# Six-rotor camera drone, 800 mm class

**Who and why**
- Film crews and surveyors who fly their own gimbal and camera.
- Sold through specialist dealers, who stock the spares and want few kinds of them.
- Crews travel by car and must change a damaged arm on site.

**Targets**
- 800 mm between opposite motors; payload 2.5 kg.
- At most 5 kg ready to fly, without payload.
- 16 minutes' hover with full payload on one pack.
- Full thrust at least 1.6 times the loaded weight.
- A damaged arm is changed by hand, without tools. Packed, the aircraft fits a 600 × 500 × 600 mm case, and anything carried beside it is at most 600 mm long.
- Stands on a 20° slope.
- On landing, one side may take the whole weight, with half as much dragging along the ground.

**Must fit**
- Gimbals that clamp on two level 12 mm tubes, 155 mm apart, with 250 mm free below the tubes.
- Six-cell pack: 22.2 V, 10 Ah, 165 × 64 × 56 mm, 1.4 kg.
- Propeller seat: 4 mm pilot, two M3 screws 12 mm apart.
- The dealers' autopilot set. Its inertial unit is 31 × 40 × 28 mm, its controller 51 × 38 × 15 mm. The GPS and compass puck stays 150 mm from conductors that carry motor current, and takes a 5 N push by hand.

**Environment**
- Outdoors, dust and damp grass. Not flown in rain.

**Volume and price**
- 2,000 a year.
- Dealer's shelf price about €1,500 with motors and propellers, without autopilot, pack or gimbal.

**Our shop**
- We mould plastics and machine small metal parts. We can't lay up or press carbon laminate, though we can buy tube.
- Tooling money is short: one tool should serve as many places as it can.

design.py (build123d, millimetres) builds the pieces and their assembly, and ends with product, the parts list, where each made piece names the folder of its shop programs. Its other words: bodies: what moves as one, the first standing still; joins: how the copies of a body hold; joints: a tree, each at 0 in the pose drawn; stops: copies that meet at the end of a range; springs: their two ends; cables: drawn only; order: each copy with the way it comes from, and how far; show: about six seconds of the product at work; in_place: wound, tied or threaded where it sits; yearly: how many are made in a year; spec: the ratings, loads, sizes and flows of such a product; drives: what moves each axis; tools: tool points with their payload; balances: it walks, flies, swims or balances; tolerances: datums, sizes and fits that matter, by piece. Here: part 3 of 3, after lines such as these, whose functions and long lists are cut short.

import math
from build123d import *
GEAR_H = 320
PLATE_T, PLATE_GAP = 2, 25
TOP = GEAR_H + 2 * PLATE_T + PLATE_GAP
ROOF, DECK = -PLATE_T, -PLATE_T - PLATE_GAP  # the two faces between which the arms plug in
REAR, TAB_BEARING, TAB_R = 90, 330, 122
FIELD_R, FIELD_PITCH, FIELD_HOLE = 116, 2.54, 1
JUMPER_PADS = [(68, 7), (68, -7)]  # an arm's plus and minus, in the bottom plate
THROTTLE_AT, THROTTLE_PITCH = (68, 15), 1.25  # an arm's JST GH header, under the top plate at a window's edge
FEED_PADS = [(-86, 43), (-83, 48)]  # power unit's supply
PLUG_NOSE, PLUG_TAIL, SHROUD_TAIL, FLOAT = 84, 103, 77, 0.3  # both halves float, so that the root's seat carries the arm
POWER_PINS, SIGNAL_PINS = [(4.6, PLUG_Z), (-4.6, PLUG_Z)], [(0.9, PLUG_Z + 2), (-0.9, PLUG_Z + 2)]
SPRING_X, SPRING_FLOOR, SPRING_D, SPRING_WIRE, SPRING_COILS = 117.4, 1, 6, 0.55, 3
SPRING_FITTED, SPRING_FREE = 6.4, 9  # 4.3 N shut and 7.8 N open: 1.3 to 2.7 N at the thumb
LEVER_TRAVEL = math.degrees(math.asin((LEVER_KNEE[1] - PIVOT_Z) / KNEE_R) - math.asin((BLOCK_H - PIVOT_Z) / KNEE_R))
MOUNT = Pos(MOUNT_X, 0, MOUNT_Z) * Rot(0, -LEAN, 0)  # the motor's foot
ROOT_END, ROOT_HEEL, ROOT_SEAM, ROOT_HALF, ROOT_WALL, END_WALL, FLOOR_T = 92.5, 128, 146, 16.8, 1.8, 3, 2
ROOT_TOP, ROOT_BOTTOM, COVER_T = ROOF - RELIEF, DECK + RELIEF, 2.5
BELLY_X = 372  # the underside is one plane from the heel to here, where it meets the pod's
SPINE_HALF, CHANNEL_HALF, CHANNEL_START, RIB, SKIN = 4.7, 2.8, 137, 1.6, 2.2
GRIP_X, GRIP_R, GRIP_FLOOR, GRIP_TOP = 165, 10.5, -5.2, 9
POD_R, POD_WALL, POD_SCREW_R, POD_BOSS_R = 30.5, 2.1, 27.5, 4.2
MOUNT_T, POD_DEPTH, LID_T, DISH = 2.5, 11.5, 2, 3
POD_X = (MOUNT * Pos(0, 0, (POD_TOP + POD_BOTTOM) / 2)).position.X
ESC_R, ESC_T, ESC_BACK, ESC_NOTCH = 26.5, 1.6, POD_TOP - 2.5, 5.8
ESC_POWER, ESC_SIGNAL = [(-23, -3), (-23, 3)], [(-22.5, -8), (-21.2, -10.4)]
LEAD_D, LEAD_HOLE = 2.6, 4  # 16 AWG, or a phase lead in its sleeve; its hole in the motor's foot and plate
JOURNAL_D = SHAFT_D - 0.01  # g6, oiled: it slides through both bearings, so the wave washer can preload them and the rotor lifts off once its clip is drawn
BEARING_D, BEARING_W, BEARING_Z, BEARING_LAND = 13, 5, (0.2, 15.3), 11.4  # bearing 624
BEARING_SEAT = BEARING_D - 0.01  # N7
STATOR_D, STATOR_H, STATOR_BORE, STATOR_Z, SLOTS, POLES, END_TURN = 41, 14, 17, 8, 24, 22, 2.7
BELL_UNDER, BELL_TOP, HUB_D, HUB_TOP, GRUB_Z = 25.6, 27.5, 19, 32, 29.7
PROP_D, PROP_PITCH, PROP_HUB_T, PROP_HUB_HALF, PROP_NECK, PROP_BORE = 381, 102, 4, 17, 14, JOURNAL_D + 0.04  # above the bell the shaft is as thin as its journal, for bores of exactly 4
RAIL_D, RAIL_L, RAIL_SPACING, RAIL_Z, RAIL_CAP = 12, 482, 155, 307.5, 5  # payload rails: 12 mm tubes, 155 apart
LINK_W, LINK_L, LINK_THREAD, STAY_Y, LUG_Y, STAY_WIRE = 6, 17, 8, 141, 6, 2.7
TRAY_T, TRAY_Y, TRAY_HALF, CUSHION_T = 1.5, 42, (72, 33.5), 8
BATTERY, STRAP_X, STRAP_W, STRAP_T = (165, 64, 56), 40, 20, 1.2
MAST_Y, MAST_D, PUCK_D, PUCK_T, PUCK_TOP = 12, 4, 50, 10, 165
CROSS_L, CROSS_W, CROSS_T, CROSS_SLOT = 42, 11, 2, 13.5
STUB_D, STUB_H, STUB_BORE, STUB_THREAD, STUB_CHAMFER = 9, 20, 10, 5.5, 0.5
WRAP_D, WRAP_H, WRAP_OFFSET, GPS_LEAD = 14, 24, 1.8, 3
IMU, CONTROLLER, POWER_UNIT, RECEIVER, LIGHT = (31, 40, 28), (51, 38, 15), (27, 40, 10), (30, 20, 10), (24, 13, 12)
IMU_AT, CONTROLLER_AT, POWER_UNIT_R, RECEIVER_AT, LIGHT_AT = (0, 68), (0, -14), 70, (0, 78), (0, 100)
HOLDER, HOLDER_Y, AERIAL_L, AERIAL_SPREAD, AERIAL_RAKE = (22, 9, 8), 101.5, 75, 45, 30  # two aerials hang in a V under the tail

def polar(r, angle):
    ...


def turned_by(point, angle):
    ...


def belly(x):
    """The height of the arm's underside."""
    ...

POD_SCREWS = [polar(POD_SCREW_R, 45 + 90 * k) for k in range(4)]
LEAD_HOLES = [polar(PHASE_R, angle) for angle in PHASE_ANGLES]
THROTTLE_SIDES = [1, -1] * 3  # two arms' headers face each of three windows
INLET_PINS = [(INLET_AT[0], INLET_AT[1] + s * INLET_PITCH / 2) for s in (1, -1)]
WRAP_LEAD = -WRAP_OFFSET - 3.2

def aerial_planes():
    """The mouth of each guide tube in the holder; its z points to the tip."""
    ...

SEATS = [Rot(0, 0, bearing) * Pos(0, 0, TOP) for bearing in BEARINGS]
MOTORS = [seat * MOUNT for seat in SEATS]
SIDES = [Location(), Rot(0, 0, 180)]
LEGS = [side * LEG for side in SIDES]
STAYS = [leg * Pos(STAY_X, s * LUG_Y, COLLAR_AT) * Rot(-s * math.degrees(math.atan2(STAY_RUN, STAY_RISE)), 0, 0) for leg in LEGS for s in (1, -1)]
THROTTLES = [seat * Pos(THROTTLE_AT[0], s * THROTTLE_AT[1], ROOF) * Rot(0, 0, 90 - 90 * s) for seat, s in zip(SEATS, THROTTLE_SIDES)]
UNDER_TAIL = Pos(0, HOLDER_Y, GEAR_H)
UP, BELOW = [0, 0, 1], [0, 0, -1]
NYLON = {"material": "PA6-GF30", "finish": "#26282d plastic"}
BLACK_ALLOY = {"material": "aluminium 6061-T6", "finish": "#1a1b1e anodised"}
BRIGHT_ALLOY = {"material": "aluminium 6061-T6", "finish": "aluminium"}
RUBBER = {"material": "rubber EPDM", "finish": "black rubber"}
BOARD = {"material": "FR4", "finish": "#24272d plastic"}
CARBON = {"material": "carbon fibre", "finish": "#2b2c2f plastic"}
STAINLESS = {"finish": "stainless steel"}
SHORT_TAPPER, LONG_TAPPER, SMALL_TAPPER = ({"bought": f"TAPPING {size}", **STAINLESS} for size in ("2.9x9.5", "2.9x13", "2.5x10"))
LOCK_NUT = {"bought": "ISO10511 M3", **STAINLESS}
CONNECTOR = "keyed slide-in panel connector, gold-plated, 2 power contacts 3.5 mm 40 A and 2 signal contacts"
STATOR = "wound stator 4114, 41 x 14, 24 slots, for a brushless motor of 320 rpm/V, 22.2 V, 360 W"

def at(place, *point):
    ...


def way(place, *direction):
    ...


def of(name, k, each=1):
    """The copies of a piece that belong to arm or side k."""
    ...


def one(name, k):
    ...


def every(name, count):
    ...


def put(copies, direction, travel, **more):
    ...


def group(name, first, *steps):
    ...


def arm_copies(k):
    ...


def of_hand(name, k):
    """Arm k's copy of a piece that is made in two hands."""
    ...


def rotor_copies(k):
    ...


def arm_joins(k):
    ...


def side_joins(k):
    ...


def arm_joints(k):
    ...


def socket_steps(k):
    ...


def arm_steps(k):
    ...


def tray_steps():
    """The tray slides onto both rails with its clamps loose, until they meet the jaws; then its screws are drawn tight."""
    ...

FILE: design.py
def gear_steps(k):
    n, leg = k + 1, LEGS[k]
    ends = [way(leg, 0, s, 0) for s in (1, -1)]
    up, down, inward, outward = way(leg, 0, 0, 1), way(leg, 0, 0, -1), way(leg, -1, 0, 0), way(leg, 1, 0, 0)
    steps = [put(one("Leg key screw", k), ends[0], 15),
             group(f"leg {n}", one("Skid tee", k), put(one("Skid sleeve", k), ends[0], 130), put(one("Skid tube", k), ends[0], 360),
                   *[put(copy, end, 35) for copy, end in zip(of("Skid buffer", k, 2), ends)], put(one("Leg tube", k), up, 30), put(one("Leg collar", k), up, 120)),
             put(f"@leg {n}", down, 50), put(of("Leg clamp screw", k, 2), ends[1], 20), put(of("Leg clamp nut", k, 2), ends[0], 10)]
    for j, end in zip((2 * k, 2 * k + 1), ends):
        links = of("Ball link", j, 2)
        steps += [put(one("Rail clamp", j), end, 110), put(one("Rail cap", j), end, 15),
                  group(f"stay {j + 1}", one("Stay", j), put(links[0], way(STAYS[j], 0, 0, -1), 15), put(links[1], way(STAYS[j], 0, 0, 1), 15)), put(f"@stay {j + 1}", end, 30),
                  put(one("Link screw", j), inward, 20), put(one("Stay screw", j), outward, 30)]
    return steps


def throttle_step(k):
    """The plug goes down through a window and sideways into its header, so the top plate comes off with no solder joint undone."""
    return {"put": [one("Throttle plug", k)], "path": [[10 * v for v in way(THROTTLES[k], 0, 1, 0)], [0, 0, 15]]}


def cable(d, colour, body, place, *points):
    """Through (x, y, z, dx, dy, dz) in the coordinates of place."""
    return {"d": d, "finish": f"{colour} rubber", "through": [[body, at(place, *p[:3]), way(place, *p[3:])] for p in points]}


def harness(k, d, colour, pin, lane, lift, pad):
    """A wire from the arm's plug, along the spine, to its hole in the speed controller's open face."""
    y, z = pin
    rise = (belly(BELLY_X) - ROOT_BOTTOM) / (BELLY_X - ROOT_HEEL)
    end = (MOUNT * Pos(pad[0], -pad[1], ESC_BACK - ESC_T - d / 2)).position
    return cable(d, colour, f"arm {k + 1}", SEATS[k], (PLUG_TAIL, y, z, 1, 0, 0), (CHANNEL_START - 4, lane, belly(CHANNEL_START) + lift + 1, 1, 0, 0),
                 *[(x, lane, belly(x) + lift, 1, 0, rise) for x in (GRIP_X - 10, 270, POD_X - POD_R - 6)], (*end, 1, (end.Y - lane) / 8, 0.5))


def arm_cables(k):
    seat, s, (x, y) = SEATS[k], THROTTLE_SIDES[k], THROTTLE_AT
    cables = []
    for colour, pin, pad, hole in zip(("red", "black"), POWER_PINS, ESC_POWER, JUMPER_PADS):
        cables += [harness(k, LEAD_D, colour, pin, math.copysign(1.35, pin[0]), 3.5, pad), cable(LEAD_D, colour, "frame", seat, (SHROUD_TAIL, *pin, -1, 0, 0), (*hole, DECK, 0, 0, -1))]
    for colour, pin, pad in zip(("white", "brown"), SIGNAL_PINS, ESC_SIGNAL[::-1]):
        lane = x - s * math.copysign(THROTTLE_PITCH / 2, pin[0])
        cables += [harness(k, 1.1, colour, pin, pin[0], 5.6, pad),
                   cable(1.1, colour, "frame", seat, (SHROUD_TAIL, *pin, -1, 0, 0), (lane, s * 8, -14, 0, s, 0.3), (lane, s * (y + 6), -12, 0, s, 0), (lane, s * (y + 11), -8, 0, 0, 1),
                         (lane, s * (y + 4.9), ROOF - 2.1, 0, -s, 0))]
    return cables + [cable(LEAD_D, "black", f"arm {k + 1}", MOTORS[k], (*hole, ESC_BACK, 0, 0, 1), (*hole, STATOR_Z - END_TURN + 0.2, 0, 0, 1)) for hole in LEAD_HOLES]

def frame_cables():
    hub, low, high, below = Pos(0, 0, TOP), DECK + 5, DECK + 8, DECK - PLATE_T - 5
    lead_x, lead_y = polar(PUCK_D / 2 - 4, -70)
    wrap, battery_end, plug_end = MAST_Y + WRAP_LEAD, -BATTERY[0] / 2, GEAR_H - 40
    unit_in, unit_out = POWER_UNIT_R - POWER_UNIT[0] / 2 - 2, POWER_UNIT_R + POWER_UNIT[0] / 2 + 2
    inward, loom = polar(-1, 30), polar(1, TAB_BEARING)
    return [
        *[cable(5, colour, "frame", Location(), (battery_end, y, 250, -1, 0, 0), (battery_end - 19, y - 20, 248, 0, -1, 0), (x - 4, pin + 18, 254, 0.3, -1, 0.4), (x, pin, plug_end, 0, 0, 1))
          for colour, y, (x, pin) in zip(("red", "black"), (TRAY_Y - 20, TRAY_Y - 10), INLET_PINS)],
        *[cable(2.6, colour, "frame", hub, (x, y, DECK, 0, 0, 1), (x + 12, y - 5, DECK + 11, 1, -0.5, 0), (-45, lane, DECK + 10, 1, 0, 0), (-15, lane + 6, low + 2, 1, 0.1, 0),
                (20, lane + 5, low + 2, 1, -0.1, 0), (*turned_by((unit_in, 10 + side), 30), low + 2, *polar(1, 10), 0))
          for colour, (x, y), lane, side in zip(("red", "black"), FEED_PADS, (31, 35), (-1.5, 1.5))],
        cable(3, "black", "frame", hub, (*turned_by((unit_in, -10), 30), low, *inward, 0), (27.5, -4, low, -1, 0, 0)),
        cable(3, "black", "frame", hub, (8, IMU_AT[1] - 22, DECK + 12, 0, -1, 0), (8, 7, DECK + 12, 0, -1, 0)),
        cable(2, "black", "frame", hub, (-RECEIVER[0] / 2 - 2, RECEIVER_AT[1], below, -1, 0, 0), (-40, 72, below, -0.5, -1, 0), (-53, 47, below, 0, -1, 0.1), (-52, 36, DECK, 0.4, -0.6, 1),
              (-38, 26, low, 1, -0.2, 0), (-16, 19, low, 0.2, -1, 0), (-16, 7, low, 0, -1, 0)),
        *[cable(1.2, "grey", "frame", UNDER_TAIL, (mouth.origin.X / 3, RECEIVER_AT[1] + RECEIVER[1] / 2 - HOLDER_Y, -2, 0, 1, 0), (*mouth.origin, *mouth.z_dir),
                (*mouth.offset(AERIAL_L - 2).origin, *mouth.z_dir)) for mouth in aerial_planes()],
        cable(4, "grey", "frame", hub, (27.5, -23, high, 1, 0, 0), (*polar(70, TAB_BEARING), high + 2, *loom, 0), (*polar(FIELD_R - 3.8, TAB_BEARING), ROOF - 10, *loom, 0)),
        cable(GPS_LEAD, "black", "frame", hub, (lead_x, MAST_Y + lead_y, PUCK_TOP - PUCK_T - 5, 0, 0, -1), (0, -5, 129, -1, 0.3, 0), (-8, -2, 141, 0, 0.3, 1), (-6, 4, 150, 1, 1, 0),  # a loop of slack under the puck
              (0, wrap, 135, 0, 0, -1), (0, wrap, CROSS_T + STUB_H + WRAP_H, 0, 0, -1), (0, wrap, CROSS_T + STUB_H, 0, 0, -1), (-14, 1, 7, -1, -0.6, -0.2), (-48, -18, 5, -1, -0.6, -0.2),
              (-62, -31, -5, -0.2, -0.6, -1), (-50, -33, high + 1, 1, 0.5, -0.2), (-27.5, -24, high, 1, 0, 0)),
        cable(2.6, "black", "frame", hub, (14, LIGHT_AT[1], DECK + 6, 1, 0, 0), (25, 110, -12, 0.3, 0.6, 1), (34, 110, 10, 0.8, -0.4, 0.7), (57, 101, 19, 1, 0, 0), (100, 107, 17, 1, 0, -0.2),
              (110, 92, 8, 0, -1, -0.6), (104, 66, -12, -0.6, -1, -0.5), (*turned_by((unit_out, 0), 30), low, *inward, 0)),
    ]


def spin(*turns):
    """Each rotor's turns so far, in its own sense."""
    return {f"rotor {k + 1}": 360 * count * (-1 if k % 2 else 1) for k, count in enumerate(turns)}


UNITS, RADIO = ("Inertial unit-1", "Flight controller-1", "Power unit-1", "Status light-1"), ("Receiver-1", "Aerial holder-1")

product = {
    "name": "Hexacopter, 800 mm camera drone",
    "yearly": 2000,
    "pieces": {
        "Bottom plate": {"folder": "bottom_plate", **BOARD},
        "Top plate": {"folder": "top_plate", **BOARD},
        "Arm socket": {"folder": "arm_socket", **NYLON},
        "Plate spacer": {"folder": "plate_spacer", **BLACK_ALLOY},
        "Lock block CCW": {"folder": "lock_block_ccw", **NYLON},
        "Lock block CW": {"folder": "lock_block_cw", **NYLON},
        "Lock lever": {"folder": "lock_lever", "material": "PA6-GF30", "finish": "#343942 plastic"},
        "Lock spring": {"folder": "lock_spring", "material": "stainless steel 304", **STAINLESS},
        "Arm": {"folder": "arm", **NYLON},
        "Root cover CCW": {"folder": "root_cover_ccw", **NYLON},
        "Root cover CW": {"folder": "root_cover_cw", **NYLON},
        "Spine cover": {"folder": "spine_cover", **NYLON},
        "Pod cover": {"folder": "pod_cover", **NYLON},
        "Pod lens": {"folder": "pod_lens", "material": "PC", "finish": "clear"},
        "Speed controller": {"folder": "speed_controller", **BOARD},
        "Thermal pad": {"folder": "thermal_pad", "material": "silicone", "finish": "grey rubber"},
        "Motor plate": {"folder": "motor_plate", **BLACK_ALLOY, "material": "aluminium 5052-H32", "threads": [{"male": False, "d": 2.5, "pitch": 0.45, "from": [x, y, 0], "to": [x, y, -MOUNT_T]} for x, y in POD_SCREWS]},
        "Motor base": {"folder": "motor_base", **BLACK_ALLOY},
        "Rotor bell": {"folder": "rotor_bell", **BLACK_ALLOY},
        "Flux ring": {"folder": "flux_ring", "material": "mild steel S235", "finish": "blackened steel"},
        "Motor shaft": {"folder": "motor_shaft", "material": "stainless steel 420", **STAINLESS},
        "Propeller CCW": {"folder": "propeller_ccw", "material": "PA6-GF30", "finish": "#35363a plastic"},
        "Propeller CW": {"folder": "propeller_cw", "material": "PA6-GF30", "finish": "#35363a plastic"},
        "Propeller cap": {"folder": "propeller_cap", **BLACK_ALLOY},
        "Leg bracket": {"folder": "leg_bracket", **NYLON},
        "Leg collar": {"folder": "leg_collar", **NYLON},
        "Rail clamp": {"folder": "rail_clamp", **NYLON},
        "Skid tee": {"folder": "skid_tee", **NYLON},
        "Skid sleeve": {"folder": "skid_sleeve", **BLACK_ALLOY},
        "Skid buffer": {"folder": "skid_buffer", **RUBBER},
        "Rail cap": {"folder": "rail_cap", **RUBBER},
        "Stay": {"folder": "stay", "material": "mild steel S235", "finish": "blackened steel"},
        "Battery tray": {"folder": "battery_tray", **BLACK_ALLOY, "material": "aluminium 5052-H32"},
        "Battery cushion": {"folder": "battery_cushion", "material": "foam", "finish": "black rubber"},
        "Lip liner": {"folder": "lip_liner", "material": "foam", "finish": "black rubber"},
        "Mast foot": {"folder": "mast_foot", **BRIGHT_ALLOY, "material": "aluminium 5052-H32"},
        "Mast stub": {"folder": "mast_stub", **BRIGHT_ALLOY},
        "Mast seat": {"folder": "mast_seat", **BRIGHT_ALLOY},
        "Mast sleeve": {"folder": "mast_sleeve", **RUBBER},
        "Leg tube": {"bought": "carbon fibre tube 25 x 23, cut to 280 and notched", **CARBON, "grams": 33},
        "Skid tube": {"bought": "carbon fibre tube 10 x 8 x 488", **CARBON, "grams": 21},
        "Payload rail": {"bought": "carbon fibre tube 12 x 10 x 472", **CARBON, "grams": 25},
        "Mast": {"bought": "carbon fibre rod 4 x 140", **CARBON, "grams": 3},
        "Stator core": {"bought": STATOR, "material": "electrical steel", "finish": "#202422 paint", "grams": 56},
        "Stator winding": {"bought": STATOR, "material": "copper", "finish": "copper", "grams": 27},
        "Rotor magnets": {"bought": "magnet set, 22 poles NdFeB N42SH, 1 mm thick, for a 41 x 14 stator", "material": "NdFeB", "finish": "nickel", "grams": 11},
        "Bearing outer ring": {"bought": "BEARING 624"},
        "Bearing inner ring": {"bought": "BEARING 624"},
        "Shaft clip": {"bought": "DIN6799 3.2"},
        "Lock pin": {"bought": "grooved pin ISO 8742, 2 x 20, grooved over its middle third", "material": "stainless steel 303", **STAINLESS, "grams": 0.5},
        "Wave washer": {"bought": "wave washer for bearing preload, 4.2 x 6.4, crest to crest, 4 turns of 0.13 strip, free height 1.5, 10 N at 0.7", "material": "stainless spring steel 301", **STAINLESS, "grams": 0.08},
        "Arm plug": {"bought": f"{CONNECTOR}, plug", "material": "PA6", "finish": "black plastic", "grams": 5},
        "Frame socket": {"bought": f"{CONNECTOR}, socket", "material": "PA6", "finish": "black plastic", "grams": 5},
        "Throttle header": {"bought": "JST GH header SM02B-GHS-TB, 2 poles, 1 A", "material": "PA6", "finish": "white plastic", "grams": 0.1},
        "Throttle plug": {"bought": "JST GH latching plug GHR-02V-S, 2 poles, 1 A", "material": "PA6", "finish": "white plastic", "grams": 0.1},
        "Ball link": {"bought": "ball link M3, 3 mm ball bore", "material": "PA6", "finish": "black plastic", "grams": 1.2,
                      "threads": [{"male": False, "d": 3, "pitch": 0.5, "from": [0, 0, LINK_L], "to": [0, 0, LINK_L - LINK_THREAD - 1.5]}]},
        "Battery": {"bought": "lithium polymer battery 6S 22.2 V 10 Ah 15C, with balance lead", "material": "lithium cells", "finish": "#2c2f36 plastic", "grams": 1400},
        "Battery strap": {"bought": "hook-and-loop strap 20 x 300", "material": "fabric", "finish": "black fabric", "grams": 5},
        "Battery inlet": {"bought": "keyed two-pole board plug, 6 mm contacts, 150 A", "material": "PA6", "finish": "#d9a21b plastic", "grams": 13},
        "Battery plug": {"bought": "keyed two-pole anti-spark cable socket, 6 mm contacts, 150 A", "material": "PA6", "finish": "#d9a21b plastic", "grams": 14},
        "Gimbal outlet": {"bought": "XT30 right-angle board socket, 15 A", "material": "PA6", "finish": "#b8323a plastic", "grams": 2},
        "Signal header": {"bought": "pin header 3 x 8, 2.54 mm", "material": "brass", "finish": "nickel", "grams": 2},
        "Signal plug": {"bought": "servo lead plug 3 x 8, 2.54 mm", "material": "PA6", "finish": "black plastic", "grams": 3},
        "Inertial unit": {"bought": "inertial unit (IMU) with barometer, CAN, 5 V 0.5 W", "material": "aluminium", "finish": "#9aa1ab paint", "grams": 45},
        "Flight controller": {"bought": "flight controller, 8 motor outputs, 5 V 2 W", "material": "aluminium", "finish": "#2a2a2c paint", "grams": 42},
        "Power unit": {"bought": "power management unit, 26 V to 5 V 3 A", "material": "aluminium", "finish": "#2a2a2c paint", "grams": 24},
        "Receiver": {"bought": "radio receiver 2.4 GHz with two coaxial aerials, serial bus, 5 V 0.3 W", "material": "ABS", "finish": "black plastic", "grams": 8},
        "Aerial holder": {"bought": "V holder for two receiver aerials, with guide tubes", "material": "PA6", "finish": "black plastic", "grams": 3},
        "Status light": {"bought": "LED status light, CAN, 5 V 1 W", "material": "PC", "finish": "#3a3c40 plastic", "grams": 9},
        "GPS puck": {"bought": "GPS receiver and compass, CAN, 5 V 0.5 W", "material": "ASA", "finish": "#f3f0e6 plastic", "grams": 26},
        "Bottom plate screw": SHORT_TAPPER, "Top plate screw": SHORT_TAPPER, "Leg key screw": SHORT_TAPPER,
        "Lock screw": LONG_TAPPER, "Bracket screw": LONG_TAPPER, "Rail screw": LONG_TAPPER, "Link screw": LONG_TAPPER,
        "Root cover screw": SMALL_TAPPER,
        "Leg clamp nut": LOCK_NUT, "Foot nut": LOCK_NUT,
        "Board standoff": {"bought": "STANDOFF M2.5x5", **STAINLESS},
        "Board screw with thread lock": {"bought": "ISO7380 M2.5x6", **STAINLESS},
        "Spacer screw with thread lock": {"bought": "ISO7380 M3x8", **STAINLESS},
        "Stub screw with thread lock": {"bought": "ISO7380 M3x8", **STAINLESS},
        "Foot screw": {"bought": "ISO7380 M3x10", **STAINLESS},
        "Motor screw with thread lock": {"bought": "ISO7380 M3x6", **STAINLESS},
        "Cap screw with thread lock": {"bought": "ISO7380 M3x12", **STAINLESS},
        "Pod screw with thread lock": {"bought": "ISO4762 M2.5x16", **STAINLESS},
        "Grub screw with thread lock": {"bought": "ISO4026 M2.5x6"},
        "Leg clamp screw": {"bought": "ISO4762 M3x14", **STAINLESS},
        "Tray screw": {"bought": "TAPPING 2.9x19", **STAINLESS},
        "Stay screw": {"bought": "TAPPING 2.9x25", **STAINLESS},
    },
    "bodies": {"frame": ["Bottom plate-1"],
               **{f"arm {k + 1}": arm_copies(k) for k in range(6)},
               **{f"rotor {k + 1}": rotor_copies(k) for k in range(6)},
               **{f"lever {k + 1}": [one("Lock lever", k), one("Lock pin", k)] for k in range(6)}},
    "joins": [*[join for k in range(6) for join in arm_joins(k)], *side_joins(0), *side_joins(1),
              *[[copy, "Bottom plate-1", "glue"] for copy in UNITS + RADIO],  # on double-sided foam tape, which isn't drawn
              ["Battery inlet-1", "Bottom plate-1", "solder"], ["Gimbal outlet-1", "Bottom plate-1", "solder"], ["Signal header-1", "Top plate-1", "solder"],
              ["Battery plug-1", "Battery inlet-1", "press"], ["Signal plug-1", "Signal header-1", "press"],  # held by their sprung contacts, and pulled by hand
              ["Mast-1", "Mast stub-1", "glue"], ["Mast seat-1", "Mast-1", "glue"], ["Mast sleeve-1", "Mast-1", "press"],
              ["GPS puck-1", "Mast seat-1", "glue"],  # on foam tape too
              *[[foam, "Battery tray-1", "glue"] for foam in ("Battery cushion-1", *every("Lip liner", 2))],
              *[[strap, held, "tie"] for strap in every("Battery strap", 2) for held in ("Battery-1", "Battery tray-1")]],  # drawn tight through a buckle and closed by hook and loop
    "joints": [joint for k in range(6) for joint in arm_joints(k)],
    "stops": [stop for k in range(6) for stop in ({"joint": f"lock {k + 1}", "at": 0, "between": [one("Lock lever", k), "Top plate-1"]},
                                                  {"joint": f"lock {k + 1}", "at": round(LEVER_TRAVEL, 2), "between": [one("Lock lever", k), of_hand("Lock block", k)]},
                                                  {"joint": f"plug {k + 1}", "at": 0, "between": [one("Arm", k), one("Arm socket", k)]})],
    "springs": [{"copy": one("Lock spring", k), "from": ["frame", at(seat, SPRING_X, 0, SPRING_FLOOR)], "to": [f"lever {k + 1}", at(seat, SPRING_X, 0, SPRING_FLOOR + SPRING_FITTED)]}
                for k, seat in enumerate(SEATS)],
    # Direct drive: 0.030 N m/A at 10 A lasting and 16 A peak; 320 rpm/V at 22.2 V is 7,100 rpm unloaded.
    # The propeller holds it to about 6,300 rpm and then lifts about 21 N: the six give 1.9 times the weight with full payload.
    "drives": [{"joint": f"rotor {k + 1}", "by": [one("Stator core", k), one("Rotor magnets", k)], "rated": 0.3, "peak": 0.48, "speed": 7100 * 6} for k in range(6)],
    "tools": [{"on": one("Payload rail", k), "at": at(side, RAIL_SPACING / 2, s * 70, RAIL_Z), "payload_kg": 1.25} for k, (side, s) in enumerate(zip(SIDES, (-1, 1)))],  # 2.5 kg of gimbal and camera
    "balances": True,
    # Battery rail: 22.2 V, 32 A in hover and 95 A at peak (125 A at most, from a full pack of 25.2 V), by 10 AWG leads and the 150 A plug into the bottom plate's planes.
    #   Each arm, 16 A (20 A at most): two 16 AWG jumpers, the 40 A connector, two 16 AWG wires in the spine, the 30 A speed controller, three sleeved phase leads to the stator.
    #   Gimbal outlet, 3 A, behind a 7 A fuse on the plate. Power unit, 1 A, by its own red and black pair.
    #   Nothing may cut the motors in flight, so their path has no fuse and the pack no protection board: the autopilot warns of low voltage and lands, and the charger balances the cells.
    # 5 V rail: 3 A from the power unit, over the CAN leads to flight controller, inertial unit, GPS puck and status light, and on to the receiver.
    # Throttle: flight controller, loom, pin field, top plate, a latching plug, the connector's signal contacts and a thin pair to each speed controller's optocoupler.
    # Radio: the receiver hangs under the bottom plate, and its two aerials run down the holder's tubes.
    # There is no encoder (back-EMF), brake or stop button: the radio disarms the motors, and they stop when the throttle signal fails.
    "cables": [*[wire for k in range(6) for wire in arm_cables(k)], *frame_cables()],
    "order": [
        {"put": ["Bottom plate-1"]}, put("Battery inlet-1", BELOW, 10), put("Gimbal outlet-1", UP, 10),
        *[step for k in range(6) for step in socket_steps(k)],
        put(every("Bottom plate screw", 16), BELOW, 15), put(every("Plate spacer", 6), UP, 30), put(of("Spacer screw with thread lock", 0, 6), BELOW, 15),
        put(every("Leg bracket", 2), BELOW, 10), put(every("Bracket screw", 8), BELOW, 20), put(list(UNITS), UP, 35),
        group("top", "Top plate-1", put(["Signal header-1", *every("Throttle header", 6)], BELOW, 10), put("Signal plug-1", BELOW, 10), put("Mast foot-1", UP, 5), put(every("Foot screw", 2), UP, 12),
              put(every("Foot nut", 2), BELOW, 10), put("Mast stub-1", UP, 5), put("Stub screw with thread lock-1", BELOW, 12)),
        put("@top", UP, 30), put(every("Top plate screw", 18), UP, 15), put(of("Spacer screw with thread lock", 1, 6), UP, 15), *map(throttle_step, range(6)),
        put("Mast-1", UP, 15), put("Mast sleeve-1", UP, 140), put("Mast seat-1", UP, 15), put("GPS puck-1", UP, 10),
        put("Receiver-1", BELOW, 15), *tray_steps(), put("Aerial holder-1", BELOW, 15), *gear_steps(0), *gear_steps(1),
        *[step for k in range(6) for step in arm_steps(k)],
        put("Battery-1", BELOW, 20), {"put": every("Battery strap", 2), "in_place": "tied"}, put("Battery plug-1", BELOW, 15),
    ],
    "show": [{"light": True, "seconds": 0.3},
             {"move": spin(1, 1, 1, 1, 1, 1), "seconds": 1.5},  # arming
             {"move": spin(4, 4, 4, 4, 4, 4), "seconds": 1.5, "steady": True},  # hover
             {"move": spin(6, 6, 7, 8, 8, 7), "seconds": 1.3, "steady": True},  # pitch: the rear pair runs faster
             {"move": spin(10, 8, 11, 10, 12, 9), "seconds": 1.4, "steady": True}],  # yaw: one hand runs faster
    # Bearing 624: the journal is 4 g6, and both seats are 13 N7. The propeller's pilot is 4 g6 too.
    "tolerances": {"Motor shaft": {"features": [{"at": [JOURNAL_D / 2, 0, z], "size": [-0.002, 0.006], "ra": 0.4} for z in (STATOR_Z, HUB_TOP + PROP_HUB_T / 2)]},
                   "Motor base": {"features": [{"at": [BEARING_SEAT / 2, 0, z + BEARING_W / 2], "size": [-0.013, 0.005]} for z in BEARING_Z]}},
    "spec": {"grams": 4250, "volts": 22.2, "watts": 720, "run_hours": 0.27, "use": "outdoor", "rpm": 7100},
}
